Subject: Desktop robot arm kit for our schools catalogue

We sell electronics and robotics kits to schools and college labs. Teachers keep asking for a small desktop teaching arm with four servo axes and a pincer gripper, which pupils build themselves and then program. We expect to sell 2,000 a year.

It should pick up 30 g and carry it out to at least 200 mm from the shoulder, reaching the table in front and on both sides. The gripper should open to 60 mm. The arm stands loose on the table, unclamped, and must not tip with that load at full reach. For the cupboard shelf it may take up 230 x 140 mm, stand 380 mm high when upright and weigh 750 g with cells.

Our course books use the Arduino UNO R3 (68.6 x 53.3 mm, headers at 2.54 mm), so that is the controller. Pupils must also be able to move every joint by hand control before they write any code. It runs at 7.4 V from the protected 18650 cells that we already sell, for a 40-minute lesson. Leave room for our six-pin Bluetooth module and three of our four-pin sensors, which bolt to 4 mm holes 8 mm apart.

Cells will go in backwards and joints will be blocked; neither may burn anything. One switch must stop all drives. Pupils have a cross-head screwdriver and small spanners, and do no soldering. Teachers will want to replace a single broken servo. Use is indoors and dry.

The complete kit should cost us no more than 80 euros to make, so that we can list it at about 160.

We are an ordinary light-manufacturing firm: printers, lathes, mills, a router, sheet-metal and laser equipment, with regular suppliers for mouldings, castings, stampings, springs, circuit boards, plating and catalogue parts.

The designer's answer:

**1. What 30 g at full reach asks of each joint**

The links are 58 mm from shoulder to elbow, 62 mm to the wrist, 40 mm to the finger pivots and 62 mm to the tips: 222 mm in all. The load sits in the middle of the jaws, 216 mm from the shoulder.

The elbow is the critical joint. With the arm level it carries, by estimated masses, 38 g of forearm at 31 mm, 40 g of hand at 91 mm, 19 g of fingers at 124 mm and the 30 g load at 158 mm. That makes 0.12 N m. The shoulder adds 127 g at 58 mm and the upper arm's own weight: 0.20 N m.

**2. Small servos far out, large ones near the base**

- Elbow, wrist and gripper get 14 g micro servos with 0.18 N m of stall torque, 1.5 times the elbow's load.
- Base and shoulder get 60 g servos with 1.67 N m, eight times the shoulder's load. Their ball bearings also carry the arm's tilt, which saves a slewing ring.

Large servos at elbow and wrist would give ample torque, but they add 46 g at 58 mm and 46 g at 120 mm. The arm would then pass 750 g, as the next point shows.

All four arm axes are driven directly. The price is that a micro servo holds only about a third of its stall torque for long, so the arm must rest folded.

**3. Standing loose on the table**

With the loaded arm level to one side, the centre of gravity moves 0.204 / (0.70 x 9.81) = 30 mm sideways. Feet 36 mm from the middle would hold it standing still, with 6 mm in hand, but not when the shoulder stops suddenly. Pupils write their own programs, so the front and middle feet stand 58 mm out, on a plate 136 mm wide.

The sum is for a dead stop from the shoulder's full 375 degrees a second, 45 degrees above level, where it tells most. By estimated masses, the arm's momentum about the line of the feet is 6.54 x (0.0033 + 0.0208 x 0.707 x (0.117 - 0.058)) = 0.0273 kg m²/s, and the whole has an inertia of 0.0117 kg m² there. That leaves 0.0273² / (2 x 0.0117) = 0.032 J. To tip over, the centre of gravity must rise 7.9 mm, which takes 0.70 x 9.81 x 0.0079 = 0.054 J. With feet 36 mm out it would be 0.040 J against 0.009 J.

With large servos further out the centre of gravity would move 0.284 / (0.792 x 9.81) = 37 mm. The wide stance bears that standing still, but the weight rules them out: 670 + 92 = 762 g.

**4. Pedestal in front, boards in the middle, cells at the rear**

Stacking cells and boards under the arm would shorten the base. But even with the controller on 5 mm posts that stack is 66 mm high, where the base servo now hangs 29 mm above the plate. The upright arm would grow from 339 to about 376 mm, right at the limit, with its controls buried. In a row, all three fit on a plate of 205 x 136 mm, with the battery box overhanging the tail by up to 5 mm.

The pedestal is a hexagonal deck on three uprights. It lifts the turret's web to 89 mm above the table, over the knobs, whose tops are at 66 mm. The uprights carry the 4 mm sensor holes at 8 mm pitch.

**5. Links that pupils can bolt together, without moulds**

Moulded or die-cast links would be neat. If a tool costs 5,000 euros, five link shapes put 12.50 euros on each kit in the first year, out of 80. Laser-cut parts need no such tools.

- Base plate, deck and uprights: 5 mm acrylic. Tabs locate them; M3 screws run into nuts in T-slots, whose loaded corners are rounded.
- Turret, servo mount, forks, forearm and gripper housing: 5052-H32 aluminium, 1.5 mm, folded with a 1.5 mm inside radius. This thickness gives an M2 thread 3.75 turns, so the links need no loose M2 nuts.
- One fork serves both elbow and wrist.

**6. Every pitch joint held on both sides**

A link hung on one horn would load the micro servo's bushes with its whole overhang. So each fork has a driven cheek and an idling one. The idling cheek turns on the 4 mm shoulder of a nylon push rivet, which comes out when its pin is prised up. The shoulder servo has a splined disc on one side and a floating idler disc on the other; 0.3 mm of float takes up the turret's folding tolerance.

**7. One servo for two fingers**

A linkage would keep the jaws parallel but needs more pivots. Toothed sectors cut into the finger roots cost only laser time: module 1.25, 18 teeth to the full circle, pivots 22.5 mm apart. Stub teeth let the idler's tips pass the servo horn with 0.5 mm to spare.

After about 15 N mm of pivot friction, the stalled servo gives (180 - 15) / (2 x 56) = 1.5 N at the jaws. Holding 30 g at a friction of 0.3 takes 0.5 N, or about 70 N mm at the servo. That is slightly more than it can hold for long, so a load should be carried for seconds, not minutes.

The idler finger turns on a turned brass sleeve. A 10 N wave washer keeps it flat, so that the thin teeth stay in line.

**8. Hand control, power and misuse**

A two-layer shield plugs onto the UNO. Its six knobs cover the five drives and leave one spare. It also has three sensor sockets and the Bluetooth socket. It arrives soldered.

Two cells in series give 7.4 V. The large servos take this directly; a converter gives the micro servos 5.9 V. Ribs in the battery box keep a reversed cell off the plus stud, and a transistor blocks reversed polarity. Self-resetting fuses protect the battery line, each large servo's port and the micro servos' rail. The shield's slide switch cuts every drive.

**9. Leads through four moving joints**

The three micro servo leads run inside the arm and down the front of the shoulder servo. With the shoulder's lead they pass through a slot in the turret and under its web, where 5.3 mm takes four flat leads. A slack loop behind the deck pays out as the base turns; a plastic-coated wire twist keeps the pull off the plugs.

**Making**

- Acrylic: laser cut from masked sheet.
- Links: laser cut, folded, tapped where needed, tumbled, anodised dark grey.
- Fingers: laser cut with their teeth; the idler's pivot hole is reamed to 5 mm.
- Pivot sleeve: turned brass, nickel plated.
- Shield: FR4, with potentiometers, switches and sockets soldered in after the small parts.
- Bought: servos, horns, UNO, cells, battery box, rivets, spacers and screws.

**Assembly**

1. Fit feet, board posts and battery box to the base plate.
2. Bolt the base servo under the deck, add the uprights and screw the pedestal down.
3. Fit the UNO with three screws; its ten-pin socket leaves no room for a fourth. Plug on the shield.
4. Turn each servo by hand to the middle of its travel before its horn goes on.
5. Add turret, upper arm, forearm and hand, laying in each lead with its link.
6. Plug in and tie the leads. Insert the cells last.

For service, each servo comes out by its own screws, once the joint that it drives is taken apart. The arm's leads are captive in the forks and the turret's slot, so the rivets on the lead's way are prised out, the wire twist is undone and the lead is drawn out as well.

**Check against the brief**

- 30 g at 200 mm or more: reach met, 216 mm. Torque not shown: level, the elbow carries 0.117 N m by estimated masses, against 0.18 / 1.5 = 0.12 N m for slow moves and brief holding. The parts have to be weighed; if they are heavier, the elbow needs a stronger servo. Held level for long, the elbow lets go, so the buyer has to say how long a load must stay out.
- Table in front and at both sides: met. The base turns 90 degrees each way. With shoulder, elbow and wrist bent forward by 75, 45 and 45 degrees, the tips are 2 mm above the table.
- Gripper opening 60 mm: met, 81 mm at the inner end of the jaws. The open jaws stand at an angle, though, so smooth flat-sided blocks wider than about 30 mm may slip out. Whether pupils must hold those is a question for the buyer; if so, the fingers need a parallel linkage.
- No tipping: met standing still, with 28 mm in hand, and by the sum in point 3 when the shoulder alone stops dead. Not yet met when elbow and wrist swing down with it at their full speed: all three stopped dead would bring about 0.17 J, against the 0.054 J that tips the arm. The micro servos brake more softly than that; even so, all three joints need a speed limit, in the knob program and in the code that pupils build on. At half speed they bring 0.17 / 4 = 0.043 J, which a trial with the load has to confirm.
- 230 x 140 x 380 mm: met, 207 x 136 x 339 mm, including the overhanging box and power plug.
- 750 g: met, 670 g.
- UNO, Bluetooth and sensors: met, with 2.54 mm headers, a six-pin socket, three four-pin ones and 4 mm holes 8 mm apart. Cells: 2 x 3.7 = 7.4 V, met; the box is drawn for 18.6 x 68.6 mm, which has to be compared with the cells that the buyer sells.
- Hand control before any code: the six knobs cover all five drives; met once the UNO is packed with a knob program loaded, which isn't shown yet.
- 40 minutes: to be tested. 1.2 Ah at an estimated 1.5 A gives 48.
- Reversed cells: to be tested. Blocked joints: not yet met. One stalled servo can stay below its fuse's trip current and then relies on its own stall protection. Each servo port needs an electronic cut-out that switches off a servo which stays near its stall current, 0.7 A for a micro servo and 2.4 A for a large one; it has to be tested in normal work and with the joint blocked. A self-resetting fuse won't do: one that is sure to trip by 0.7 A is sure to hold only about half of that, and the loaded elbow draws about 0.12 / 0.18 x 0.7 = 0.47 A.
- One switch: met. There are no brakes, so the arm sinks when it is cut.
- Hand tools, no soldering, single servos replaceable: met but for the rivets, whose domed pins need a thin flat blade to prise them up; the kit must include one. The wire twist round the leads opens by hand; a cable tie would have to be cut for every new servo but the base's, and pupils have no cutters. The kit includes thread locker for the screws in metal horns, servo shafts and links. Screws in acrylic take only 0.08 N m, which the instructions stress.
- 80 euros: not costed; the whole parts list has to be priced before release. Laser-cut links, one fork shape, micro servos and cut teeth serve it.
- 2,000 a year: suits these processes, with no moulds to pay off.
- Indoors and dry: met; nothing in the kit needs sealing.

Two more trade-offs remain. Tooth backlash of 0.2 mm becomes 0.2 x 56 / 11.25 = 1 mm at the jaws until they grip. And some joint combinations drive the hand into the pedestal or table, so the knob program must exclude them, and the instructions must list them for the pupils' own programs.

**Open points**

- Shoulder, elbow and wrist stopping together: holds up release until the speed limit is in and the loaded arm passes its stopping test.
- A cut-out for each servo port, which the model that follows doesn't have yet: holds up release until every joint has been tested blocked.
- Elbow torque, knob program and cost: hold up release until the arm's parts are weighed, the program is written and loaded, and the parts list is priced.

design.py (build123d, millimetres) builds the pieces and their assembly, and ends with product, the parts list, where each made piece names the folder of its shop programs. Its other words: bodies: what moves as one, the first standing still; joins: how the copies of a body hold; joints: a tree, each at 0 in the pose drawn; couples: gears, screws, belts and cables; cables: drawn only; order: each copy with the way it comes from, and how far; show: about six seconds of the product at work; yearly: how many are made in a year; spec: the ratings, loads, sizes and flows of such a product; drives: what moves each axis; tools: tool points with their payload. Part 1 of 3:

FILE: design.py
"""Desktop teaching arm: four servo axes and a pincer gripper on an acrylic pedestal, with knob shield and battery box."""

from math import acos, cos, degrees, pi, radians, sin, sqrt, tan

from build123d import *


# Axes. The base axis is z; +x is the rear, -y the near side. Pitch angles count from upright, positive to the rear.
FOOT_H, ACRYLIC = 8, 5
PLATE_TOP = FOOT_H + ACRYLIC
SHOULDER_Z = PLATE_TOP + 104
UPPER_ARM, FOREARM, HAND, FINGER = 58, 62, 40, 62
SHOULDER_POSE, ELBOW_POSE, WRIST_POSE, FINGER_POSE = 32.5, -80.5, -76.5, 29.5
SERVO_SWING, FINGER_SWING = 90, 47

# Holes
M2, M3, M4 = 2, 3, 4
M2_CLEAR, M3_CLEAR, M4_CLEAR = 2.2, 3.2, 4.5
M3_IN_ACRYLIC = 3.6
NUT_AF, NUT_H = 5.5, 2.4  # ISO 4032 M3
THIN_HEAD_D, THIN_HEAD_H = 5.2, 1.2

# Base plate
PLATE_FRONT, PLATE_REAR, PLATE_W, TAIL_W = -52, 153, 136, 85
PLATE_CUT, PLATE_R, TAIL_R = 20, 10, 3
WAIST = (48, 68)
WINDOW, WINDOW_R = 40, 10
TAIL_SLOT_Y, TAIL_SLOT_W, TAIL_SLOT_END = 27.5, 3.6, 137  # the slots' rear ends
NEAR_SLOTS = [(71, TAIL_SLOT_END)]
FAR_SLOTS = [(75, 92), (105, TAIL_SLOT_END)]  # a bridge leaves a wall of 4 or more round the board posts
# It stands free in every pose. With its payload held far out sideways it has 24 degrees in hand,
# and the shoulder alone may stop dead from full speed.
FEET = [(x, y) for x, out in ((-28, 58), (43, 58), (143, 36)) for y in (-out, out)]
FOOT_AF = 5.5

# Pedestal: a hexagonal deck on three uprights
PEDESTAL_X, UPRIGHT_W, UPRIGHT_H, UPRIGHT_R = 8, 45, 70, 5
APOTHEM = UPRIGHT_W / 2 / tan(radians(30))
UPRIGHT_TURNS = (180, 60, -60)
DECK_RISE = 61
DECK_Z = PLATE_TOP + DECK_RISE
DECK_TABS = [(-14.2, 6.4), (0, 6), (14.2, 6.4)]  # middle, width; narrower tabs leave a wall round the screws
FOOT_TABS = [(-15, 7), (15, 7)]  # they locate the uprights in the base plate
TAB_PLAY = 0.3
T_SLOT_AT, T_SLOT_NUT, T_SLOT_DEPTH = (-7, 7), 2.2, 5.8
T_SLOT_RELIEF = 0.6  # rounds the loaded corners of the nut pockets
SENSOR_HOLE, SENSOR_PITCH = 4, 8
SENSOR_ROWS = [(9.5, 3), (25, 4), (49, 2)]  # height, holes
DECK_REAR = PEDESTAL_X + APOTHEM
TIE_AT, TIE_W, TIE_T, TIE_STEPS = (41.5, -9), 2.5, 1, 6  # a wire twist through this hole holds the arm's leads on the deck's rear edge
CORE_D, LEAD_LAYER = 1.1, 1.3  # a servo lead is three cores side by side; leads lie one above the other

# Standard servos: 40 x 20, 25-tooth spline of 5.9 with an M3 centre screw
BIG_L, BIG_W, BIG_AXIS = 40, 20, 10
BIG_SPLINE = (25, 5.9, 5.4)  # teeth, tips, roots
BIG_SPLINE_H = 3.5
BASE_SERVO_BELOW, BASE_SERVO_ABOVE, BASE_SERVO_BOSS = 32, 8, 9.7  # from the ears' upper face
BASE_EAR_L, BASE_EAR_T, BASE_RIB_W = 55, 2.5, 1.6
BASE_EAR_HOLES = [(BIG_L / 2 - BIG_AXIS + x, y) for x in (-24.5, 24.5) for y in (-5, 5)]
SHOULDER_W, SHOULDER_BOSS = 40, 1.1
SHOULDER_CHAMFERS = (1.2, 0.6)  # on the idler's side and the horn's; they lead the case into its mount
SERVO_PLAY = 0.3

# Micro servos: 23 x 12, 20-tooth spline of 4.8; heights from the case's bottom
MICRO_L, MICRO_W, MICRO_AXIS = 23, 12, 6.2
MICRO_SEAM, MICRO_EAR, MICRO_EAR_T, MICRO_TOP, MICRO_BOSS = 5.8, 16.5, 2, 23.2, 27.5
MICRO_EAR_L = 32.6
MICRO_MIDDLE = MICRO_L / 2 - MICRO_AXIS
MICRO_EAR_HOLES = [MICRO_MIDDLE - 14, MICRO_MIDDLE + 14]
MICRO_SPLINE = (20, 4.8, 4.4)
MICRO_SPLINE_H = 3
MICRO_HORN_FACE = 31.5

# Disc horns, sold with the servos: four tapped holes on the usual circle of 14
HORN_D, HORN_PCD, HORN_EDGE, SPLINE_PLAY, SPLINE_LEAD = 19.5, 14, 0.4, 0.04, 0.4
HORN_HOLES = [(HORN_PCD / 2, 0), (0, HORN_PCD / 2), (-HORN_PCD / 2, 0), (0, -HORN_PCD / 2)]
SMALL_HORN = dict(disc=2.5, height=3.7, hub=8, web=1, recess=0, centre=M2_CLEAR, thread=M2, spline=MICRO_SPLINE)
BASE_HORN = dict(disc=3, height=5, hub=8.5, web=1.8, recess=0.6, centre=M3_CLEAR, thread=M3, spline=BIG_SPLINE)
HORN_RECESS_D = 6.2
DISC_T, DISC_RECESS = 4.5, 1.2
# The idler disc floats on its stub: it gives way as the servo goes between the turret's cheeks, and takes up their tolerance
IDLER_STUB, IDLER_NECK, IDLER_WEB, IDLER_FLOAT = 6, 3.2, 1, 0.3

# Folded brackets. Each has its web on z = 0, its bends along x and its legs upward.
SHEET = 1.5
BEND_R = 1.5  # one thickness inside
BEND_OUT = BEND_R + SHEET
CENTRE_HOLE = 8
TURRET_W, TURRET_L, TURRET_AXIS, TURRET_R = 55, 36, 28, 12.5
TURRET_WAIST, TURRET_WAIST_Y = 25, (17, 22.5)
CHEEK_SLOT, CHEEK_SLOT_Z = (21, 4), 8.5
WEB_SLOT, WEB_SLOT_Y = (17, 5), 16
TURRET_Z = SHOULDER_Z - TURRET_AXIS
LINK_W = 20
FORK_W, FORK_AXIS = 40.5, 22.5
FORK_SLOT, FORK_SLOT_Z = (10, 4), 11
FORK_TAPS = [(-6, -9.5), (-6, 9.5)]
MOUNT_PLAY = 0.4  # the mount slides over the case, and its screws spring the legs in
MOUNT_W, MOUNT_LEG, MOUNT_R = SHOULDER_W + MOUNT_PLAY + 2 * SHEET, 23, 4
MOUNT_TOP = UPPER_ARM - FORK_AXIS
MOUNT_NEAR_HOLES = [(-7.5, 8.2), (7.5, 8.2)]
MOUNT_FAR_HOLES = [(0, 8.5), (-7, 15.5), (7, 15.5)]
MOUNT_WINDOW = [(0, 10.2), (6, 15), (-6, 15)]

# Forearm: the servos lie in its inner flange, the rivets in its outer one
FORE_AXIS, FORE_LEG, FORE_END, FORE_OUTER_END = 10, 16, 11.5, 9
FORE_INNER = FORK_W / 2 - SHEET - (MICRO_HORN_FACE - MICRO_EAR)
FORE_OUTER = -17
FORE_MIDDLE = (FORE_INNER + FORE_OUTER) / 2
FORE_NOTCH, FORE_NOTCH_DEPTH = (17, 12), 3.5
FORE_WINDOW, FORE_WINDOW_Z = (16, 6.5), 9.5
FORE_SLOT, FORE_SLOT_AT = (8, 3), -6
FLANGE_TRUSS = [[(19, 14.4), (19, 5), (9.6, 14.4)], [(15.2, 4.7), (6.5, 4.7), (6.5, 13.4)]]
WEB_TRUSS = [[(21, 4.2), (21, -4.2), (12, 4.2)], [(17.5, -4.2), (8.5, -4.2), (8.5, 4.2)]]
RIVET_HEAD, RIVET_FLANGE, RIVET_DOME = 6.5, 0.5, 1
RIVET_BEARING, RIVET_SHANK, RIVET_SPREAD, RIVET_TIP, RIVET_PIN, RIVET_NECK = 4, 3, 3.8, 1.5, 1.6, 1.3
RIVET_SLIT = RIVET_SPREAD - RIVET_SHANK  # with the pin drawn back, the legs close to the shank's size
RIVET_PLAY = 0.5  # under the head, for the bends' tolerance
RIVET_HOLE, RIVET_SEAT = RIVET_BEARING + 0.2, RIVET_SHANK + 0.1

# Gripper housing: its x runs across the hand, the cover is its near leg and the servo seat its far one
HOUSING_L, HOUSING_H, HOUSING_R = 39, 26, 6
COVER_Y, SEAT_Y = -10.5, 16.5
HOUSING_AXIS = HAND - FORK_AXIS
SEAT_OUTLINE = [(19.5, 0), (19.5, 5), (13, 11.5), (13, HOUSING_H), (-23.5, HOUSING_H), (-23.5, 12), (-19.5, 8), (-19.5, 0)]
HOUSING_TAPS = [(-HORN_PCD / 2, 0), (HORN_PCD / 2, 0), (0, HORN_PCD / 2)]
HOUSING_NOTCH = (4.2, 4)
ACCESS_HOLE = 7.5

# Fingers: the origin is the pivot, x points away from the other finger, y to the tip
MODULE, TEETH, PRESSURE_ANGLE, BACKLASH = 1.25, 18, 20, 0.2
PITCH_R = MODULE * TEETH / 2
TIP_R, ROOT_R = PITCH_R + 0.8 * MODULE, PITCH_R - 1.25 * MODULE  # stub teeth: the idler's tips pass 0.5 clear of the horn
DRIVE_TEETH, IDLER_TEETH = (20, 0, -20, -40, -60, -80), (10, -10, -30, -50, -70)  # degrees from the line of centres, closed
FINGER_ROOT_R = 11
FINGER_BACK = [(4.3, 10.5), (4.3, 20.5), (7.8, 24), (7.8, 45.5), (-8.2, FINGER)]
FINGER_FRONT = [(-7.2, 45.5), (-7.2, 17), (-8.7, 15.3), (-8.7, 12), (-7.2, 10.5)]
SERRATIONS, SERRATION_PITCH, SERRATION_DEPTH = 6, 2, 0.8
JAW_X = 0.05 - PITCH_R
FINGER_WINDOWS = [[(3.8, 47), (3.8, 33.5), (-3.2, 38), (-3.2, 47)], [(-3.2, 34.5), (3.8, 30), (3.8, 25.5), (1.5, 23), (1.5, 18), (-3.2, 18)]]
SPACERS = [(-0.7, 16), (-0.7, 47)]
SPACER_L, SPACER_AF, SPACER_LAND = 15, 4.7, 4.6
FINGER_X = MICRO_HORN_FACE - MICRO_EAR - MICRO_EAR_T - SEAT_Y

# Idler's pivot: the finger turns on the sleeve's journal, and a wave washer holds it flat on the flange.
# Its 10 N resist 45 N mm of tilt (grip and payload ask up to 35), and cost the servo 15 N mm of friction.
SLEEVE_D, SLEEVE_FLANGE, SLEEVE_FLANGE_T, SLEEVE_EDGE = 7, 9, 1, 0.3
PIVOT_HOLE, PIVOT_PLAY = 5, 0.05  # reamed
WAVES, WAVE_D, WAVE_BORE, WAVE_T, WAVE_FREE, WAVE_FITTED = 3, 8.8, 5.2, 0.1, 0.9, 0.6
SLEEVE_L = -COVER_Y - SHEET - FINGER_X - SHEET
SLEEVE_JOURNAL, SLEEVE_JOURNAL_L = PIVOT_HOLE - PIVOT_PLAY, SHEET + WAVE_FITTED
SLEEVE_STUD_L, SLEEVE_RELIEF, SLEEVE_TAP, SLEEVE_DRILL = 5.8, (2.3, 1), 6, 9
WASHER_D, WASHER_T = 9, 0.8  # ISO 7093 M3

# Controller: outline, holes and headers of the Arduino UNO R3, in its own coordinates
PCB, PITCH, PIN = 1.6, 2.54, 0.64
GRIP = 0.04  # sockets, knobs and caps grip by spring contacts, a split shaft or a bead; they are drawn this much tight
POST_H, POST_AF = 15, 4.7
UNO_AT = Pos(106.3, -33.9, PLATE_TOP + POST_H) * Rot(0, 0, 90)
UNO_OUTLINE = [(0, 0), (66, 0), (66, 2.5), (68.6, 5.1), (68.6, 37.9), (66, 40.4), (66, 51.8), (64.5, 53.3), (0, 53.3)]
UNO_HOLES = [(13.97, 2.54), (15.24, 50.8), (66.04, 7.62), (66.04, 35.56)]
UNO_SCREWS = [UNO_HOLES[0], *UNO_HOLES[2:]]  # the ten-pin socket leaves no room for a head at the second hole; there the board rests on its post
UNO_HEADERS = {"power": (27.94, 2.54, 8), "analogue": (50.8, 2.54, 6), "low": (45.72, 50.8, 8), "high": (18.8, 50.8, 10)}  # first pin, pins
SOCKET_H, SOCKET_DEPTH = 8.5, 6
RESET_AT = (6, 49.5)
POSTS = [tuple((UNO_AT * Pos(x, y)).position)[:2] for x, y in UNO_HOLES]

SHIELD_X, SHIELD_Y, SHIELD_Z, SHIELD_R = (50, 111.3), (-49, 54), 42, 3
SHIELD_TOP = SHIELD_Z + PCB
TAIL = PCB + 1
KNOBS = [(x, y) for x in (68, 90) for y in (-10.5, 9.5, 29.5)]
BUTTONS = [(70, -30.5), (89, -30.5)]
PORTS = [(58.2 + 12.8 * k, 47.2) for k in range(3)]
JACK_AT, TERMINAL_AT, SWITCH_AT, HEADER_AT = (104, -45.4), (90.6, -45.3), (73.6, -45.5), (57.2, -39)
BUZZER_AT, LAMP_AT, RADIO_AT = (104, -31), (103.5, -20.3), (103.8, 46)
POT_PINS, POT_LUGS = [(-2.5, -6.8), (0, -6.8), (2.5, -6.8)], [(-4.6, 0), (4.6, 0)]
BUTTON_PADS = [(x, y) for x in (-2.5, 2.5) for y in (-7, 7)]
PORT_PINS = [(2.5 * (k - 1.5), 0) for k in range(4)]
JACK_PINS = [(0, 6.4), (0, 0.4)]
TERMINAL_PINS = [(-2.5, 0), (2.5, 0)]
SWITCH_PINS = [(-4.7, 0), (0, 0), (4.7, 0)]
SERVO_PINS = [(PITCH * (k - 1), PITCH * (2.5 - row)) for row in range(6) for k in range(3)]
BUZZER_PINS = [(0, -2), (0, 2)]
LAMP_PINS = [(0, 1.9 * (k - 1.5)) for k in range(4)]
RADIO_PINS = [(0, PITCH * (k - 2.5)) for k in range(6)]
SIGNAL_HOLE, POWER_HOLE, POWER_PIN = 1.0, 1.6, 1.0
POT_H, POT_SHAFT_D, POT_SHAFT_TOP, POT_SWING = 6.5, 6, 20, 140
POT_SPLINE, POT_SPLINE_Z = (18, POT_SHAFT_D, 5.4), 12
KNOB_Z, KNOB_H = 6.8, 15.4
BUTTON_H, BUTTON_TRAVEL, BUTTON_STEM, CAP_Z = 3.6, 0.3, 3.8, 6.7
SWITCH_H, SWITCH_TRAVEL = 6.6, 2.2
JACK_AXIS, JACK_FACE, BARREL_D, BARREL_PIN = 6.5, -7.2, 5.5, 2.1  # 5.5 x 2.1 barrel
HEADER_BASE, SERVO_PLUG_H = 2.5, 14  # the servo plugs
PAD_D, PAD_T, PADS = 6, 1.4, [(68.2, -36.5), (98.7, -35.3)]  # on the USB socket and the controller's jack: they take a push on buttons and outlet

# Battery box for two 18650 cells; its origin is the middle of its underside
BOX_W, BOX_L, BOX_H, BOX_SEAM, BOX_WALL, BOX_R, BOX_PAD = 43, 92, 22.1, 14, 1.2, 1.5, 1.5
BOX_AT = Pos(133.5, 0.7, PLATE_TOP + BOX_PAD)
BOX_SCREWS = [(0, y - BOX_AT.position.Y) for y in (-TAIL_SLOT_Y, TAIL_SLOT_Y)]
CELL_D, CELL_L, CELL_X = 18.6, 68.6, 10  # 18650 cells with their protection boards
CELL_ROOM = (-36, BOX_L / 2 - BOX_WALL)
CELL_Y, CELL_Z = sum(CELL_ROOM) / 2, BOX_WALL + CELL_D / 2
CELL_BUTTON, STUD_L = 1.2, 2.2
CONTACT_L = CELL_ROOM[1] - CELL_ROOM[0] - CELL_L - STUD_L  # as the cell squeezes it
CONTACT_PLATE = (11, 7, 0.4)
BAYS = [(-CELL_X, CELL_ROOM[1], -1), (CELL_X, CELL_ROOM[0], 1)]  # x, the wall at the plus pole, and the way from there to minus
LATCH_W, LATCH_T, LATCH_Z, LATCH_WINDOW, LATCH_BARB, LATCH_GAP = 6, 1, 10.6, 1.8, 0.5, 0.2
BOX_SWITCH_X, BOX_SWITCH_W, BOX_SWITCH_TRAVEL, BOX_SLIDER_Z = 9.5, 12, 4, (10.5, 13.5)
BOX_LEAD_X, BOX_LEAD_Z, LEAD_D = -12, 12.1, 3

ON_FLOOR = (Align.CENTER, Align.CENTER, Align.MIN)
CUT = Mode.SUBTRACT


def block(x, y, z, mode=Mode.ADD):
    """A box between three pairs of limits, in the part that is being built."""
    with Locations((min(x), min(y), min(z))):
        Box(*(abs(b - a) for a, b in (x, y, z)), align=Align.MIN, mode=mode)


def rounds(d, z, at=((0, 0),), mode=Mode.ADD):
    """Upright cylinders between two heights."""
    with Locations(*[(x, y, min(z)) for x, y in at]):
        Cylinder(d / 2, abs(z[1] - z[0]), align=ON_FLOOR, mode=mode)


def pins(at, z, side=PIN, mode=Mode.ADD):
    """Square pins between two heights."""
    with Locations(*[(x, y, min(z)) for x, y in at]):
        Box(side, side, abs(z[1] - z[0]), align=ON_FLOOR, mode=mode)


def across(width, middle=0):
    return middle - width / 2, middle + width / 2


def turned(profile, mode=Mode.ADD):
    """A profile of radii and heights, revolved about z."""
    with BuildSketch(Plane.XZ) as section:
        Polygon(*profile, align=None)
    revolve(section.sketch, Axis.Z, mode=mode)


def outline(corners, radius):
    """A polygon with rounded corners, whichever way they run."""
    area = sum(a[0] * b[1] - b[0] * a[1] for a, b in zip(corners, corners[1:] + corners[:1]))
    with BuildSketch() as shape:
        Polygon(*(corners if area > 0 else corners[::-1]), align=None)
        if radius:
            fillet(shape.vertices(), radius)
    return shape.sketch


def polar(radius, angle):
    return radius * cos(radians(angle)), radius * sin(radians(angle))


def spline_corners(spline, play=0):
    teeth, tips, roots = spline
    return [polar(((tips, roots)[k % 2] + play) / 2, 180 * k / teeth) for k in range(2 * teeth)]


def splined(spline, z, play=0, mode=Mode.ADD):
    extrude(Pos(0, 0, z[0]) * outline(spline_corners(spline, play), 0), z[1] - z[0], dir=(0, 0, 1), mode=mode)


# ---------------------------------------------------------------- acrylic plates

def t_slots():
    """Screw slots with nut pockets, running in +y from an edge on y = 0."""
    with BuildSketch() as slots:
        with Locations(*[(x, T_SLOT_DEPTH / 2) for x in T_SLOT_AT]):
            Rectangle(M3_CLEAR, T_SLOT_DEPTH)
        with Locations(*[(x, T_SLOT_NUT + (NUT_H + TAB_PLAY) / 2) for x in T_SLOT_AT]):
            Rectangle(NUT_AF + TAB_PLAY, NUT_H + TAB_PLAY)
        with Locations(*[(x + side, T_SLOT_NUT + T_SLOT_RELIEF) for x in T_SLOT_AT for side in across(NUT_AF + TAB_PLAY)]):
            Circle(T_SLOT_RELIEF)
    return slots.sketch


def pedestal_sides():
    """The three edges of the deck that carry uprights: x along the edge, y inward."""
    return [Pos(PEDESTAL_X, 0) * Rot(0, 0, turn) * Pos(APOTHEM, 0) * Rot(0, 0, 90) for turn in UPRIGHT_TURNS]


def make_base_plate():
    half = [(PLATE_FRONT, PLATE_CUT - PLATE_W / 2), (PLATE_FRONT + PLATE_CUT, -PLATE_W / 2), (WAIST[0], -PLATE_W / 2), (WAIST[1], -TAIL_W / 2), (PLATE_REAR, -TAIL_W / 2)]
    with BuildPart() as plate:
        with BuildSketch() as plan:
            Polygon(*half, *[(x, -y) for x, y in reversed(half)], align=None)
            fillet(plan.vertices().filter_by(lambda v: v.X < WAIST[1] - 1), PLATE_R)
            fillet(plan.vertices().filter_by(lambda v: v.X > WAIST[1] - 1), TAIL_R)
            with Locations((PEDESTAL_X, 0)):
                RectangleRounded(WINDOW, WINDOW, WINDOW_R, mode=CUT)
            for y, slots in ((-TAIL_SLOT_Y, NEAR_SLOTS), (TAIL_SLOT_Y, FAR_SLOTS)):
                for front, rear in slots:
                    with Locations(((front + rear) / 2, y)):
                        SlotOverall(rear - front, TAIL_SLOT_W, mode=CUT)
            with Locations(*FEET, *POSTS, *[side * Pos(x, -ACRYLIC / 2) for side in pedestal_sides() for x in T_SLOT_AT]):
                Circle(M3_IN_ACRYLIC / 2, mode=CUT)
            for x, width in FOOT_TABS:
                with Locations(*[side * Pos(x, -ACRYLIC / 2) for side in pedestal_sides()]):
                    Rectangle(width + TAB_PLAY, ACRYLIC + TAB_PLAY, mode=CUT)
        extrude(amount=ACRYLIC)
    return plate.part


def make_upright():
    slots = t_slots()
    with BuildPart() as upright:
        with BuildSketch() as plan:
            Rectangle(UPRIGHT_W, UPRIGHT_H, align=(Align.CENTER, Align.MIN))
            fillet(plan.vertices().group_by(Axis.Y)[-1], UPRIGHT_R)
            for x, width in FOOT_TABS:
                with Locations((x, 0)):
                    Rectangle(width, ACRYLIC - TAB_PLAY, align=(Align.CENTER, Align.MAX))
            add(slots, mode=CUT)
            for x, width in DECK_TABS:
                with Locations((x, DECK_RISE + (ACRYLIC + TAB_PLAY) / 2)):
                    Rectangle(width + TAB_PLAY, ACRYLIC + TAB_PLAY, mode=CUT)
            with Locations(*[(x, DECK_RISE + ACRYLIC / 2) for x in T_SLOT_AT]):
                Circle(M3_IN_ACRYLIC / 2, mode=CUT)
            for height, count in SENSOR_ROWS:
                with Locations((0, height)), GridLocations(SENSOR_PITCH, 0, count, 1):
                    Circle(SENSOR_HOLE / 2, mode=CUT)
        extrude(amount=ACRYLIC)
    return upright.part


def make_deck():
    slots = t_slots()
    with BuildPart() as deck:
        with BuildSketch():
            with Locations((PEDESTAL_X, 0)):
                RegularPolygon(UPRIGHT_W, 6, rotation=30)
            for side in pedestal_sides():
                add(side * slots, mode=CUT)
                for x, width in DECK_TABS:
                    with Locations(side * Pos(x, -ACRYLIC / 2)):
                        Rectangle(width, ACRYLIC)
            with Locations((BIG_L / 2 - BIG_AXIS, 0)):
                Rectangle(BIG_L + SERVO_PLAY, BIG_W + SERVO_PLAY, mode=CUT)
                Rectangle(BASE_EAR_L + SERVO_PLAY, BASE_RIB_W + SERVO_PLAY, mode=CUT)  # clears the ribs of the servo's ears
            with Locations(*BASE_EAR_HOLES):
                Circle(M4_CLEAR / 2, mode=CUT)
            with Locations(TIE_AT):
                Circle(M3_IN_ACRYLIC / 2, mode=CUT)
        extrude(amount=ACRYLIC)
    return deck.part


# ---------------------------------------------------------------- folded brackets

def channel(near, far, height):
    """The U section of a bracket, between the outer faces of its legs."""
    with BuildSketch(Plane.YZ) as section:
        with Locations(((near + far) / 2, height)):
            RectangleRounded(far - near, 2 * height, BEND_OUT)
            RectangleRounded(far - near - 2 * SHEET, 2 * (height - SHEET), BEND_R, mode=CUT)
            Rectangle(far - near, height, align=(Align.CENTER, Align.MIN), mode=CUT)
    return section.sketch


def pierce_leg(shape, face, inward):
    """Cuts a sketch (x along the bend, y up) through the leg whose outer face is at y = face, bend included."""
    extrude(Plane.XZ.offset(-face) * shape, BEND_OUT, dir=(0, inward, 0), mode=CUT)


def circles(d, at):
    with BuildSketch() as holes:
        with Locations(*at):
            Circle(d / 2)
    return holes.sketch


def horn_pattern(height, centre=CENTRE_HOLE):
    """Centre hole and four M2 clearance holes of a disc horn."""
    with BuildSketch() as holes:
        with Locations((0, height)):
            Circle(centre / 2)
            with Locations(*HORN_HOLES):
                Circle(M2_CLEAR / 2)
    return holes.sketch


def make_turret():
    with BuildSketch() as cheek:
        with BuildLine():
            crown = CenterArc((0, TURRET_AXIS), TURRET_R, 12, 156)
            Polyline(crown @ 1, (-TURRET_L / 2, BEND_OUT), (-TURRET_L / 2, 0), (TURRET_L / 2, 0), (TURRET_L / 2, BEND_OUT), crown @ 0)
        make_face()
        with Locations((0, CHEEK_SLOT_Z)):
            SlotOverall(*CHEEK_SLOT, mode=CUT)
    waist = [(TURRET_L / 2, -TURRET_WAIST_Y[1]), (TURRET_L / 2, TURRET_WAIST_Y[1]), (TURRET_WAIST / 2, TURRET_WAIST_Y[0]), (TURRET_WAIST / 2, -TURRET_WAIST_Y[0])]
    with BuildPart() as turret:
        extrude(channel(*across(TURRET_W), TURRET_AXIS + TURRET_R + 1), TURRET_L, both=True)
        extrude(Plane.XZ * cheek.sketch, TURRET_W, both=True, mode=Mode.INTERSECT)
        extrude(Plane.XZ * horn_pattern(TURRET_AXIS), TURRET_W, both=True, mode=CUT)
        with BuildSketch():
            with PolarLocations(0, 2):
                Polygon(*waist, align=None)
            with Locations((0, -WEB_SLOT_Y), (0, WEB_SLOT_Y)):
                SlotOverall(*WEB_SLOT)
        extrude(amount=SHEET, mode=CUT)
        rounds(CENTRE_HOLE, (0, SHEET), mode=CUT)
        rounds(M3_CLEAR, (0, SHEET), HORN_HOLES, CUT)
    return turret.part


def make_servo_mount():
    with BuildPart() as mount:
        extrude(channel(*across(MOUNT_W), MOUNT_LEG), LINK_W / 2, both=True)
        fillet(mount.edges().filter_by(Axis.Y).group_by(Axis.Z)[-1], MOUNT_R)
        extrude(Plane.XZ * circles(M2_CLEAR, MOUNT_NEAR_HOLES + MOUNT_FAR_HOLES), MOUNT_W, both=True, mode=CUT)
        for turn in (0, 180):
            extrude(Rot(0, 0, turn) * outline(MOUNT_WINDOW, 0.5), SHEET, mode=CUT)
        rounds(CENTRE_HOLE, (0, SHEET), mode=CUT)
        rounds(M2, (0, SHEET), HORN_HOLES, CUT)
    return mount.part


def make_fork():
    with BuildSketch() as cheek:
        Rectangle(LINK_W, FORK_AXIS, align=(Align.CENTER, Align.MIN))
        with Locations((0, FORK_AXIS)):
            Circle(LINK_W / 2)
    with BuildSketch() as rivet_side:
        with Locations((0, FORK_AXIS)):
            Circle(RIVET_HOLE / 2)
        with Locations((0, FORK_SLOT_Z)):
            SlotOverall(*FORK_SLOT, rotation=90)
    with BuildPart() as fork:
        extrude(channel(*across(FORK_W), FORK_AXIS + LINK_W), LINK_W, both=True)
        extrude(Plane.XZ * cheek.sketch, FORK_W, both=True, mode=Mode.INTERSECT)
        pierce_leg(rivet_side.sketch, -FORK_W / 2, 1)
        pierce_leg(horn_pattern(FORK_AXIS, 6), FORK_W / 2, -1)
        rounds(CENTRE_HOLE, (0, SHEET), mode=CUT)
        rounds(M2_CLEAR, (0, SHEET), HORN_HOLES, CUT)
        rounds(M2, (0, SHEET), FORK_TAPS, CUT)
    return fork.part


def both_ends(points):
    """Points counted from the elbow, and the same counted from the wrist."""
    return [points, [(FOREARM - x, y) for x, y in points]]


FORE_TAPS = [point for end in both_ends([(x, FORE_AXIS) for x in MICRO_EAR_HOLES]) for point in end]


def make_forearm():
    middle = FOREARM / 2
    with BuildSketch() as inner_flange:
        with Locations((MICRO_MIDDLE, FORE_LEG / 2), (FOREARM - MICRO_MIDDLE, FORE_LEG / 2)):
            Rectangle(MICRO_L + SERVO_PLAY, FORE_LEG)
        with Locations((middle, FORE_WINDOW_Z)):
            RectangleRounded(*FORE_WINDOW, 2)
        with Locations(*FORE_TAPS):
            Circle(M2 / 2)
    with BuildSketch() as outer_flange:
        with Locations((middle, FORE_LEG / 2)):
            Rectangle(FOREARM + 2 * FORE_END, FORE_LEG)
        with Locations((middle, 0)):
            RectangleRounded(FOREARM + 2 * FORE_OUTER_END, 2 * FORE_LEG, 3, mode=CUT)
        with Locations((middle, FORE_LEG)):
            mouth, floor = FORE_NOTCH
            Polygon((-mouth / 2, 0), (-floor / 2, -FORE_NOTCH_DEPTH), (floor / 2, -FORE_NOTCH_DEPTH), (mouth / 2, 0), align=None)
        with Locations((0, FORE_AXIS), (FOREARM, FORE_AXIS)):
            Circle(RIVET_SEAT / 2)
    with BuildPart() as forearm:
        extrude(Pos(middle, 0, 0) * channel(FORE_OUTER, FORE_INNER, FORE_LEG), middle + FORE_END, both=True)
        fillet(forearm.edges().filter_by(Axis.Y).group_by(Axis.Z)[-1], 2)
        pierce_leg(inner_flange.sketch, FORE_INNER, -1)
        pierce_leg(outer_flange.sketch, FORE_OUTER, 1)
        fillet(forearm.edges().filter_by(Axis.Z).filter_by(lambda e: abs(e.center().X - middle) > middle + FORE_END - 0.1 and e.center().Y < FORE_MIDDLE), 2)
        for window in FLANGE_TRUSS:
            for corners in both_ends(window):
                pierce_leg(outline(corners, 0.3), FORE_OUTER, 1)
        for window in WEB_TRUSS:
            for turn in (0, 180):
                extrude(Pos(middle, FORE_MIDDLE) * Rot(0, 0, turn) * Pos(-middle, 0) * outline(window, 0.3), SHEET, mode=CUT)
        with BuildSketch():
            with Locations((FORE_SLOT_AT, FORE_MIDDLE), (FOREARM - FORE_SLOT_AT, FORE_MIDDLE)):
                SlotOverall(*FORE_SLOT, rotation=90)
        extrude(amount=SHEET, mode=CUT)
    return forearm.part


SEAT_TAPS = [(x - PITCH_R, HOUSING_AXIS) for x in MICRO_EAR_HOLES]
HOUSING_SLOTS = [(y, x) for x, y in FORK_TAPS]


def make_gripper_housing():
    with BuildSketch() as seat:
        Polygon(*SEAT_OUTLINE, align=None)
        fillet(seat.vertices().filter_by(lambda v: v.Y > 1), 4)
        with Locations((MICRO_MIDDLE - PITCH_R, HOUSING_AXIS)):
            Rectangle(MICRO_L + SERVO_PLAY, MICRO_W + SERVO_PLAY, mode=CUT)
        with Locations(*SEAT_TAPS):
            Circle(M2 / 2, mode=CUT)
    with BuildSketch() as cover:
        Rectangle(HOUSING_L, HOUSING_H, align=(Align.CENTER, Align.MIN))
        fillet(cover.vertices().group_by(Axis.Y)[-1], HOUSING_R)
        with Locations((PITCH_R, HOUSING_AXIS)):
            Circle(M3_CLEAR / 2, mode=CUT)
        with Locations((-PITCH_R, HOUSING_AXIS)):
            Circle(ACCESS_HOLE / 2, mode=CUT)
        with Locations(*[(x, 0) for x, _ in HOUSING_SLOTS]):
            Rectangle(*HOUSING_NOTCH, align=(Align.CENTER, Align.MIN), mode=CUT)
    with BuildPart() as housing:
        extrude(Plane.XZ.offset(-SEAT_Y) * seat.sketch, SEAT_Y - COVER_Y - BEND_OUT)
        extrude(Plane.XZ.offset(-COVER_Y) * cover.sketch, -BEND_OUT)
        extrude(channel(COVER_Y, SEAT_Y, HOUSING_H + 1), HOUSING_L, both=True, mode=Mode.INTERSECT)
        rounds(CENTRE_HOLE, (0, SHEET), mode=CUT)
        rounds(M2, (0, SHEET), HOUSING_TAPS, CUT)
        rounds(M2_CLEAR, (0, SHEET), HOUSING_SLOTS, CUT)
        for x, y in HOUSING_SLOTS:
            block(across(M2_CLEAR, x), (y, COVER_Y), (0, SHEET), CUT)
    return housing.part


# ---------------------------------------------------------------- fingers

def finger_blade():
    """The part that all four finger plates share: serrated jaw, truss windows and spacer holes."""
    jaw = []
    for k in range(SERRATIONS):
        y = FINGER - 1 - k * SERRATION_PITCH
        jaw += [(JAW_X, y + 0.3), (JAW_X, y - 0.3)] + [(JAW_X + SERRATION_DEPTH, y - SERRATION_PITCH / 2)] * (k < SERRATIONS - 1)
    with BuildSketch() as windows:
        for corners in FINGER_WINDOWS:
            Polygon(*corners[::-1], align=None)
        with Locations(*SPACERS):
            Circle(SPACER_LAND, mode=CUT)
        fillet(windows.vertices(), 0.5)
    with BuildSketch() as blade:
        Polygon(*FINGER_BACK, (JAW_X + SERRATION_DEPTH, FINGER), *jaw, *FINGER_FRONT, align=None)
        fillet(blade.vertices().filter_by(lambda v: FINGER_BACK[0][1] + 1 < v.Y and v.X > JAW_X + 2), 1.5)
        add(windows.sketch, mode=CUT)
        with Locations(*SPACERS):
            Circle(M3_CLEAR / 2, mode=CUT)
    return blade.sketch


def tooth_half_angle(radius):
    """Half the angle that an involute tooth takes at this radius."""
    involute = lambda angle: tan(angle) - angle
    base = PITCH_R * cos(radians(PRESSURE_ANGLE))
    return degrees((pi * MODULE - BACKLASH) / (4 * PITCH_R) + involute(radians(PRESSURE_ANGLE)) - involute(acos(min(base / radius, 1))))


def finger_root(teeth):
    """The round root of a geared finger with its toothed sector."""
    base = PITCH_R * cos(radians(PRESSURE_ANGLE))
    with BuildSketch() as tooth:
        with BuildLine():
            for side in (1, -1):
                flank = ThreePointArc(*[polar(r, side * tooth_half_angle(r)) for r in (base, PITCH_R + 0.2, TIP_R)])
                Line((0, 0), flank @ 0)
            Line(*[polar(TIP_R, side * tooth_half_angle(TIP_R)) for side in (1, -1)])
        make_face()
    with BuildSketch() as root:
        Circle(FINGER_ROOT_R)
        Polygon((0, 0), *[polar(2 * TIP_R, angle) for angle in (125, 200, 300)], polar(ROOT_R, 275), align=None, mode=CUT)
        Circle(ROOT_R)
        Polygon(FINGER_BACK[0], FINGER_FRONT[-1], (FINGER_FRONT[-1][0], 0), (FINGER_BACK[0][0], 0), align=None)
        for angle in teeth:
            add(Rot(0, 0, 180 - angle) * tooth.sketch)
    return root.sketch


def make_finger_plate():
    with BuildPart() as plate:
        extrude(finger_blade(), SHEET)
        fillet(plate.edges().filter_by(Axis.Z).group_by(Axis.Y)[0].sort_by(Axis.X)[-1], 3)
    return plate.part


def make_drive_finger():
    with BuildPart() as finger:
        extrude(finger_blade(), SHEET)
        extrude(finger_root(DRIVE_TEETH), SHEET)
        extrude(horn_pattern(0, 6), SHEET, mode=CUT)
    return finger.part


def make_idler_finger():
    with BuildPart() as finger:
        extrude(finger_blade(), SHEET)
        extrude(finger_root(IDLER_TEETH), SHEET)
        rounds(PIVOT_HOLE, (0, SHEET), mode=CUT)
    return finger.part


# ---------------------------------------------------------------- pivot sleeve

SLEEVE_END = -SLEEVE_JOURNAL_L - SLEEVE_STUD_L


def sleeve_profile():
    """Outside of the pivot sleeve, from the stud's end; the flange's thrust face is z = 0, and the lock nut stops on the journal's end."""
    stud, journal, flange, barrel, edge = M3 / 2, SLEEVE_JOURNAL / 2, SLEEVE_FLANGE / 2, SLEEVE_D / 2, SLEEVE_EDGE
    return [(stud - edge, SLEEVE_END), (stud, SLEEVE_END + edge), (stud, -SLEEVE_JOURNAL_L), (journal - edge, -SLEEVE_JOURNAL_L), (journal, edge - SLEEVE_JOURNAL_L), (journal, 0),
            (flange, 0), (flange, SLEEVE_FLANGE_T), (barrel, SLEEVE_FLANGE_T), (barrel, SLEEVE_L - edge), (barrel - edge, SLEEVE_L)]


def make_pivot_sleeve():
    relief_d, relief_w = SLEEVE_RELIEF
    with BuildPart() as sleeve:
        turned([(0, SLEEVE_END), *sleeve_profile(), (0, SLEEVE_L)])
        turned([(r, -SLEEVE_JOURNAL_L - z) for r, z in ((relief_d / 2, 0), (M3, 0), (M3, relief_w), (relief_d / 2, relief_w))], CUT)
        rounds(M3, (SLEEVE_L - SLEEVE_TAP, SLEEVE_L), mode=CUT)
        rounds(M3 - 0.5, (SLEEVE_L - SLEEVE_DRILL, SLEEVE_L), mode=CUT)
    return sleeve.part


# ---------------------------------------------------------------- servos: the shaft is z, the case runs along +x

OUTPUT_D, OUTPUT_L, OUTPUT_COLLAR, OUTPUT_PLAY, CENTRE_THREAD_L = 6, 6, 8, 0.05, 6


def output_journal(top, play=0):
    """The output's journal below the case's top, with the collar that keeps it in."""
    r, collar, low = OUTPUT_D / 2 + play, OUTPUT_COLLAR / 2 + play, top - OUTPUT_L
    return [(0, low - play), (collar, low - play), (collar, low + 2 + play), (r, low + 2 + play), (r, top), (0, top)]


def servo_output(spline, height, thread):
    with BuildPart() as output:
        turned(output_journal(0))
        splined(spline, (0, height))
        tips = spline[1] / 2
        turned([(tips - SPLINE_LEAD, height), (tips + SPLINE_LEAD, height - 2 * SPLINE_LEAD), (tips + SPLINE_LEAD, height)], CUT)
        rounds(thread, (height - CENTRE_THREAD_L, height), mode=CUT)
    return output.part


def make_large_output():
    return servo_output(BIG_SPLINE, BIG_SPLINE_H, M3)


def make_micro_output():
    return servo_output(MICRO_SPLINE, MICRO_SPLINE_H, M2)


def case_seams(length, width, middle, radius, heights):
    """The joints between the top, middle and bottom parts of a servo's case."""
    for z in heights:
        with BuildSketch(Plane.XY.offset(z)) as ring:
            with Locations((middle, 0)):
                RectangleRounded(length + 0.2, width + 0.2, radius)
                RectangleRounded(length - 0.4, width - 0.4, radius, mode=CUT)
        extrude(ring.sketch, 0.2, mode=CUT)


def case_screws(length, width, middle, z, inward, d):
    """Heads of the four screws that clamp a servo's case, sunk in its corners."""
    corners = [(middle + x * (length - d) / 2, y * (width - d) / 2) for x in (-1, 1) for y in (-1, 1)]
    pins(corners, (z, z + inward), d, CUT)
    rounds(d - 0.8, (z + inward * 0.2, z + inward), corners)


def make_base_servo():
    middle = BIG_L / 2 - BIG_AXIS
    with BuildPart() as case:
        block(across(BIG_L, middle), across(BIG_W), (-BASE_SERVO_BELOW, BASE_SERVO_ABOVE))
        fillet(case.edges().filter_by(Axis.Z), 1)
        chamfer(case.edges().group_by(Axis.Z)[-1], 0.8)
        rear, top = BIG_L - BIG_AXIS, BASE_SERVO_ABOVE
        extrude(Plane.XZ * outline([(rear - 3, top), (rear, top - 2.5), (rear, top)], 0), BIG_W, both=True, mode=CUT)  # slope at the motor's end
        case_seams(BIG_L, BIG_W, middle, 1, (-8, -28.7))
        case_screws(BIG_L, BIG_W, middle, -BASE_SERVO_BELOW, 1.5, 4.6)
        block(across(BASE_EAR_L, middle), across(BIG_W - 2), (-BASE_EAR_T, 0))
        block(across(BASE_EAR_L - 1, middle), across(BASE_RIB_W), (0, 2))
        rounds(M4_CLEAR, (-BASE_EAR_T, 0), BASE_EAR_HOLES, CUT)
        rounds(17, (BASE_SERVO_ABOVE, BASE_SERVO_ABOVE + 0.8))
        rounds(13, (BASE_SERVO_ABOVE, BASE_SERVO_BOSS))
        block((6, 23), across(16), (BASE_SERVO_ABOVE, BASE_SERVO_BOSS))
        block((-BIG_AXIS - 2.3, -BIG_AXIS + 1), across(6.5), (-30.5, -27))  # lead grommet
        turned(output_journal(BASE_SERVO_BOSS, OUTPUT_PLAY), CUT)
    return case.part


SHOULDER_FACE = SHOULDER_W / 2 + SHOULDER_BOSS
DISC_FACE = TURRET_W / 2 - SHEET
IDLER_END = DISC_FACE - DISC_RECESS + IDLER_FLOAT
SHOULDER_LEAD = (-BIG_AXIS - 5.5, 0, -11)
SHOULDER_TAPS = [(MOUNT_TOP - z, x, side) for holes, side in ((MOUNT_NEAR_HOLES, -1), (MOUNT_FAR_HOLES, 1)) for x, z in holes]


def make_shoulder_servo():
    middle = BIG_L / 2 - BIG_AXIS
    with BuildPart() as case:
        block(across(BIG_L, middle), across(BIG_W), across(SHOULDER_W))
        fillet(case.edges().filter_by(Axis.Z), 1.4)
        for end, size in zip((0, -1), SHOULDER_CHAMFERS):
            chamfer(case.edges().group_by(Axis.Z)[end], size)
        case_seams(BIG_L, BIG_W, middle, 1.4, (7.6, -8.9))
        case_screws(BIG_L, BIG_W, middle, SHOULDER_W / 2, -2, 4.6)
        rounds(12.5, across(2 * SHOULDER_FACE))
        rounds(IDLER_STUB, (IDLER_WEB + 2 * IDLER_FLOAT - IDLER_END, 0))
        rounds(IDLER_NECK, (-IDLER_END, 0))
        block((-BIG_AXIS - 1.3, -BIG_AXIS), across(7.5), across(5, SHOULDER_LEAD[2]))  # collar and cone of the lead's grommet
        with BuildSketch(Plane.YZ.offset(-BIG_AXIS)):
            with Locations((0, SHOULDER_LEAD[2])):
                Rectangle(6, 4.6)
        extrude(amount=SHOULDER_LEAD[0] + BIG_AXIS, taper=6)
        turned(output_journal(SHOULDER_FACE, OUTPUT_PLAY), CUT)
        rounds(M2, (-IDLER_END, CENTRE_THREAD_L - IDLER_END), mode=CUT)
        for x, y, side in SHOULDER_TAPS:
            rounds(M2, (side * SHOULDER_W / 2, side * (SHOULDER_W / 2 - 5)), [(x, y)], CUT)
    return case.part


def make_micro_servo():
    with BuildPart() as case:
        block(across(MICRO_L, MICRO_MIDDLE), across(MICRO_W), (0, MICRO_TOP))
        fillet(case.edges().filter_by(Axis.Z), 0.6)
        case_seams(MICRO_L, MICRO_W, MICRO_MIDDLE, 0.6, (MICRO_SEAM, MICRO_EAR - 0.4))
        case_screws(MICRO_L, MICRO_W, MICRO_MIDDLE, 0, 0.8, 2.8)
        with BuildSketch(Plane.XY.offset(MICRO_EAR)):
            with Locations((MICRO_MIDDLE, 0)):
                RectangleRounded(MICRO_EAR_L, MICRO_W, 1)
            with Locations(*[(x, 0) for x in MICRO_EAR_HOLES]):
                Circle(M2_CLEAR / 2, mode=CUT)
            with Locations(*[(x, 0) for x in across(MICRO_EAR_L, MICRO_MIDDLE)]):
                Rectangle(4, 1.2, mode=CUT)  # the ears are slit to their ends
        extrude(amount=MICRO_EAR_T)
        rounds(MICRO_W - 0.4, (MICRO_TOP, MICRO_BOSS))
        rounds(5.5, (MICRO_TOP, MICRO_BOSS), [(6, 0)])
        block((-MICRO_AXIS, 0.6 - MICRO_AXIS), across(4), across(1.3, MICRO_SEAM), CUT)  # lead outlet
        turned(output_journal(MICRO_BOSS, OUTPUT_PLAY), CUT)
    return case.part


def spline_socket(spline, mouth, floor):
    """The splined bore of a horn, with its lead-in."""
    splined(spline, (mouth, floor), SPLINE_PLAY, CUT)
    rim = spline[1] / 2 + 0.1
    turned([(0, mouth), (rim, mouth), (rim - SPLINE_LEAD, mouth + SPLINE_LEAD), (0, mouth + SPLINE_LEAD)], CUT)


def horn_disc(thickness, thread):
    """A disc under z = 0, with chamfered rims and four tapped holes."""
    with BuildPart() as disc:
        rounds(HORN_D, (-thickness, 0))
        chamfer(disc.edges().filter_by(GeomType.CIRCLE), HORN_EDGE)
        rounds(thread, (-thickness, 0), HORN_HOLES, CUT)
    return disc.part


def metal_horn(size):
    disc = horn_disc(size["disc"], size["thread"])
    with BuildPart() as horn:
        add(disc)
        rounds(size["hub"], (-size["height"], -size["disc"]))
        chamfer(horn.edges().group_by(Axis.Z)[0], HORN_EDGE)
        spline_socket(size["spline"], -size["height"], -size["web"])
        rounds(size["centre"], (-size["web"], 0), mode=CUT)
        if size["recess"]:
            rounds(HORN_RECESS_D, (-size["recess"], 0), mode=CUT)
    return horn.part


def make_small_horn():
    return metal_horn(SMALL_HORN)


def make_base_horn():
    return metal_horn(BASE_HORN)


HORN_SEAT = DISC_FACE - SHOULDER_FACE - BIG_SPLINE_H


def make_shoulder_horn():
    disc = horn_disc(DISC_T, M2)
    with BuildPart() as horn:
        add(disc)
        spline_socket(BIG_SPLINE, -DISC_T, -HORN_SEAT)
        rounds(M3_CLEAR, (-HORN_SEAT, 0), mode=CUT)
    return horn.part


def make_idler_disc():
    blank = horn_disc(DISC_T, M2)
    with BuildPart() as disc:
        add(blank)
        rounds(CENTRE_HOLE - 0.5, (-DISC_RECESS, 0), mode=CUT)
        rounds(IDLER_STUB + 0.2, (-DISC_T, -DISC_RECESS - IDLER_WEB), mode=CUT)
        chamfer(disc.edges().group_by(Axis.Z)[0].filter_by(GeomType.CIRCLE).sort_by(SortBy.RADIUS)[-2], SPLINE_LEAD)
        rounds(IDLER_NECK + 0.2, (-DISC_T, 0), mode=CUT)
    return disc.part


# ---------------------------------------------------------------- fasteners

def screw(d, length, head, height, crown):
    """A screw with a cross recess; the head bears on z = 0."""
    with BuildPart() as part:
        rounds(head, (0, height))
        fillet(part.edges().group_by(Axis.Z)[-1], crown)
        rounds(d, (-length, 0))
        chamfer(part.edges().group_by(Axis.Z)[0], 0.12 * d)
        for x, y in ((0.45 * head, 0.1 * head), (0.1 * head, 0.45 * head)):
            block(across(x), across(y), (0.35 * height, height), CUT)
    return part.part


PAN_HEADS = {M2: (4, 1.6), M3: (5.6, 2.4), M4: (7, 2.6)}  # ISO 7045; M4 to JIS B 1111


def make_pan_screw(d, length):
    head, height = PAN_HEADS[d]
    return screw(d, length, head, height, 0.55 * height)


def make_thin_screw(length):
    return screw(M3, length, THIN_HEAD_D, THIN_HEAD_H, 1)


def make_hexagon(flats, height, thread, collar=0):
    """A nut, lock nut, spacer or post, standing on z = 0."""
    with BuildPart() as part:
        with BuildSketch():
            RegularPolygon(flats / 2, 6, major_radius=False)
        extrude(amount=height)
        if collar:
            rounds(flats - 0.5, (height, height + collar))
        rounds(thread, (0, height + collar), mode=CUT)
    return part.part


def make_washer():
    with BuildPart() as washer:
        rounds(WASHER_D, (0, WASHER_T))
        rounds(M3_CLEAR, (0, WASHER_T), mode=CUT)
    return washer.part


def make_wave_washer():
    """At its free height: its crests reach into finger and washer by as much as they are pressed flat."""
    rise, turns = (WAVE_FREE - WAVE_T) / 2, range(0, 360, 15)
    rims = [Spline(*[(*polar(d / 2, turn), rise - rise * cos(radians(WAVES * turn))) for turn in turns], periodic=True) for d in (WAVE_BORE, WAVE_D)]
    with BuildPart() as washer:
        extrude(Face.make_surface_from_curves(*[rim.edge() for rim in rims]), WAVE_T, dir=(0, 0, 1))
    return washer.part

RIVET_SHOULDER = -(FORK_W / 2 + RIVET_PLAY + FORE_OUTER)
RIVET_CATCH = RIVET_SHOULDER - SHEET
RIVET_END = RIVET_CATCH - RIVET_TIP


def rivet_bore():
    """Outline of the pin, from its tip; the rivet's legs click into its neck."""
    pin, neck = RIVET_PIN / 2, RIVET_NECK / 2
    return [(r, RIVET_END + z) for r, z in ((pin, 0), (pin, 0.4), (neck, 0.55), (neck, 0.95), (pin, 1.1))] + [(pin, RIVET_FLANGE)]


def make_snap_rivet():
    """The body of a push rivet, as set. Its unslit shoulder is the fork's bearing; its four legs pass the forearm's hole closed, and the pin spreads them behind it."""
    shank, spread, bearing = RIVET_SHANK / 2, RIVET_SPREAD / 2, RIVET_BEARING / 2
    with BuildPart() as rivet:
        turned([*rivet_bore()[::-1], (shank - 0.2, RIVET_END), (spread, RIVET_CATCH - 0.4), (spread, RIVET_CATCH - 0.1), (shank, RIVET_CATCH), (shank, RIVET_SHOULDER),
                (bearing - 0.2, RIVET_SHOULDER), (bearing, RIVET_SHOULDER + 0.2), (bearing, 0), (RIVET_HEAD / 2, 0), (RIVET_HEAD / 2, RIVET_FLANGE)])
        for x, y in ((RIVET_SLIT, RIVET_HEAD), (RIVET_HEAD, RIVET_SLIT)):
            block(across(x), across(y), (RIVET_END, RIVET_SHOULDER), CUT)
    return rivet.part


def make_rivet_pin():
    """The domed pin fills the rivet and locks its legs; prised out, it frees them."""
    with BuildPart() as pin:
        with BuildSketch(Plane.XZ):
            with BuildLine():
                rim = Polyline((0, RIVET_FLANGE + RIVET_DOME), (0, RIVET_END), *rivet_bore(), (RIVET_HEAD / 2, RIVET_FLANGE), (RIVET_HEAD / 2, RIVET_FLANGE + 0.2))
                TangentArc(rim @ 0, rim @ 1, tangent=(1, 0))
            make_face()
        revolve(axis=Axis.Z)
    return pin.part


def make_wire_twist():
    """Drawn tight round the deck's edge and the leads; the origin is the middle of its hole, in the deck's underside."""
    near, far = sqrt(M3_IN_ACRYLIC ** 2 - TIE_W ** 2) / 2, DECK_REAR - TIE_AT[0] + 3 * CORE_D + 0.2
    with BuildPart() as tie:
        with BuildSketch(Plane.XZ):
            with Locations(((near + far) / 2, ACRYLIC / 2)):
                RectangleRounded(far - near + 2 * TIE_T, ACRYLIC + 2 * TIE_T, TIE_T)
                Rectangle(far - near, ACRYLIC, mode=CUT)
        extrude(amount=TIE_W / 2, both=True)
        with Locations(*[Pos(near + TIE_W / 2, 0, -1.5 * TIE_T - k) * Rot(0, 0, 30 * k) for k in range(TIE_STEPS)]):
            Box(TIE_W, 2 * TIE_T, 1, align=ON_FLOOR)  # the twisted ends
    return tie.part


# ---------------------------------------------------------------- controller board and its larger parts

def row(count):
    return [(PITCH * k, 0) for k in range(count)]


def make_controller():
    with BuildPart() as board:
        extrude(outline(UNO_OUTLINE, 0), PCB)
        rounds(M3_CLEAR, (0, PCB), UNO_HOLES, CUT)
        block((17, 22), (32, 37), (PCB, PCB + 1))  # USB bridge
        block((13, 24.5), (24, 28.5), (PCB, PCB + 3.5))  # crystal
        block((4.5, 11), (14, 21), (PCB, PCB + 1.8))  # regulator
        rounds(6.3, (PCB, PCB + 5.5), [(18.5, 9), (25.5, 9)])  # capacitors
        pins([(63.6 + x, 25.4 + PITCH * k) for x in (0, PITCH) for k in range(3)], (PCB, PCB + SOCKET_H))  # programming header
        pins([(x + along, y) for x, y, count in UNO_HEADERS.values() for along, _ in row(count)], (-1.5, 0))  # solder tails
        pins([(2.2, 32.1), (2.2, 44.1), (4.5, 7.6), (10.5, 7.6)], (-2, 0), POWER_PIN)
    return board.part


def make_socket(count):
    """A row of sockets for 0.64 square pins at 2.54; the first is on the origin."""
    with BuildPart() as socket:
        block(across(PITCH * count, PITCH * (count - 1) / 2), across(PITCH), (0, SOCKET_H))
        pins(row(count), (SOCKET_H - SOCKET_DEPTH, SOCKET_H), PIN - GRIP, CUT)
    return socket.part


def make_usb_socket():
    """USB type B."""
    with BuildPart() as socket:
        block((-6.3, 9.9), across(12), (0, 10.9))
        mouth = [(side * y, z) for side in (1, -1) for y, z in ((4.25, 1.7), (4.25, 8), (2.75, 9.5))[::side]]
        extrude(Plane.YZ.offset(2) * outline(mouth, 0), -8.3, mode=CUT)
        block((-5.5, 2), across(5.6), across(3.2, 5.6))
        for y in across(12):
            block(across(0.3, 6.6), across(0.4, y), (0, 10.9), CUT)  # edge of the shell's folded back
    return socket.part


def make_processor():
    """DIP 28 in its socket."""
    with BuildPart() as chip:
        block(across(35.5), across(10), (0, 3.5))
        block(across(34.6), across(7), (3.5, 7.5))
    return chip.part


def reset_collar():
    """The plunger's foot, which the button's cover holds in."""
    return [(0, 0.8), (2, 0.8), (2, 1.6), (1.6, 1.6), (1.6, 2), (0, 2)]


def make_reset_button():
    with BuildPart() as button:
        block(across(6), across(6), (0, 2))
        rounds(1, (2, 2.3), [(x, y) for x in across(4.4) for y in across(4.4)])
        for x in across(6):
            block(across(0.6, x), across(3), (0.7, 1.4), CUT)  # windows of its frame
        turned(reset_collar(), CUT)
    return button.part


def make_reset_plunger():
    with BuildPart() as plunger:
        turned(reset_collar())
        rounds(3.2, (2, 3.8))
        fillet(plunger.edges().group_by(Axis.Z)[-1], 0.3)
    return plunger.part


def barrel_jack(tails):
    """A socket for a 5.5 x 2.1 plug, open toward -y."""
    with BuildPart() as jack:
        block(across(9), (JACK_FACE, JACK_FACE + 3.5), (0, 11))
        block(across(8.4), (JACK_FACE, -JACK_FACE), (0, JACK_AXIS))
        for d, length, mode in ((8.4, -2 * JACK_FACE, Mode.ADD), (BARREL_D + 0.6, 10, CUT), (BARREL_PIN, 10, Mode.ADD)):
            extrude(Plane.XZ.offset(-JACK_FACE) * circles(d, [(0, JACK_AXIS)]), -length, mode=mode)
        if tails:
            pins(JACK_PINS, (-TAIL, 0), POWER_PIN)
    return jack.part


def make_controller_jack():
    return barrel_jack(False)


# ---------------------------------------------------------------- knob shield and its hand-soldered parts; these stand on z = 0

def shifted(points, at):
    return [(x + at[0], y + at[1]) for x, y in points]


def header_pins(name):
    x, y, count = UNO_HEADERS[name]
    return [tuple((UNO_AT * Pos(x + along, y)).position)[:2] for along, _ in row(count)]


def make_shield():
    signal = [p for name in UNO_HEADERS for p in header_pins(name)] + [p for at in KNOBS for p in shifted(POT_PINS, at)] + [p for at in PORTS for p in shifted(PORT_PINS, at)]
    signal += shifted(SERVO_PINS, HEADER_AT) + shifted(BUZZER_PINS, BUZZER_AT) + shifted(LAMP_PINS, LAMP_AT) + shifted(RADIO_PINS, RADIO_AT)
    power = [p for at in KNOBS for p in shifted(POT_LUGS, at)] + shifted(JACK_PINS, JACK_AT) + shifted(TERMINAL_PINS, TERMINAL_AT) + shifted(SWITCH_PINS, SWITCH_AT)
    with BuildPart() as shield:
        with BuildSketch():
            with Locations((sum(SHIELD_X) / 2, sum(SHIELD_Y) / 2)):
                RectangleRounded(SHIELD_X[1] - SHIELD_X[0], SHIELD_Y[1] - SHIELD_Y[0], SHIELD_R)
        extrude(amount=PCB)
        rounds(SIGNAL_HOLE, (0, PCB), signal, CUT)
        rounds(POWER_HOLE, (0, PCB), power, CUT)
    return shield.part


STACK_GAP = SHIELD_Z - (PLATE_TOP + POST_H + PCB + SOCKET_H)


def make_pin_header(count):
    """Long pins under the shield, which bottom in the controller's sockets; z = 0 is the shield's underside."""
    with BuildPart() as header:
        block((-0.9, PITCH * (count - 1) + 0.9), across(2), (-1, 0))
        pins(row(count), (-STACK_GAP - SOCKET_DEPTH, PCB + 0.8))
    return header.part


def make_potentiometer():
    with BuildPart() as pot:
        block(across(11), (-7.5, 5.5), (0, POT_H))
        for x, _ in POT_LUGS:
            block(across(2.4, x), across(3), (0, POT_H))  # straps of its frame
        pins(POT_PINS, (-TAIL, 0))
        pins(POT_LUGS, (-TAIL, 0), POWER_PIN)
        turned(pot_journal(OUTPUT_PLAY), CUT)
        block((-4.1, -2.9), across(1.2), (1, 2.5))  # end stop
    return pot.part


def pot_journal(play=0):
    r = POT_SHAFT_D / 2 + play
    return [(0, 1 - play), (4 + play, 1 - play), (4 + play, 3.5 + play), (r, 3.5 + play), (r, POT_H), (0, POT_H)]
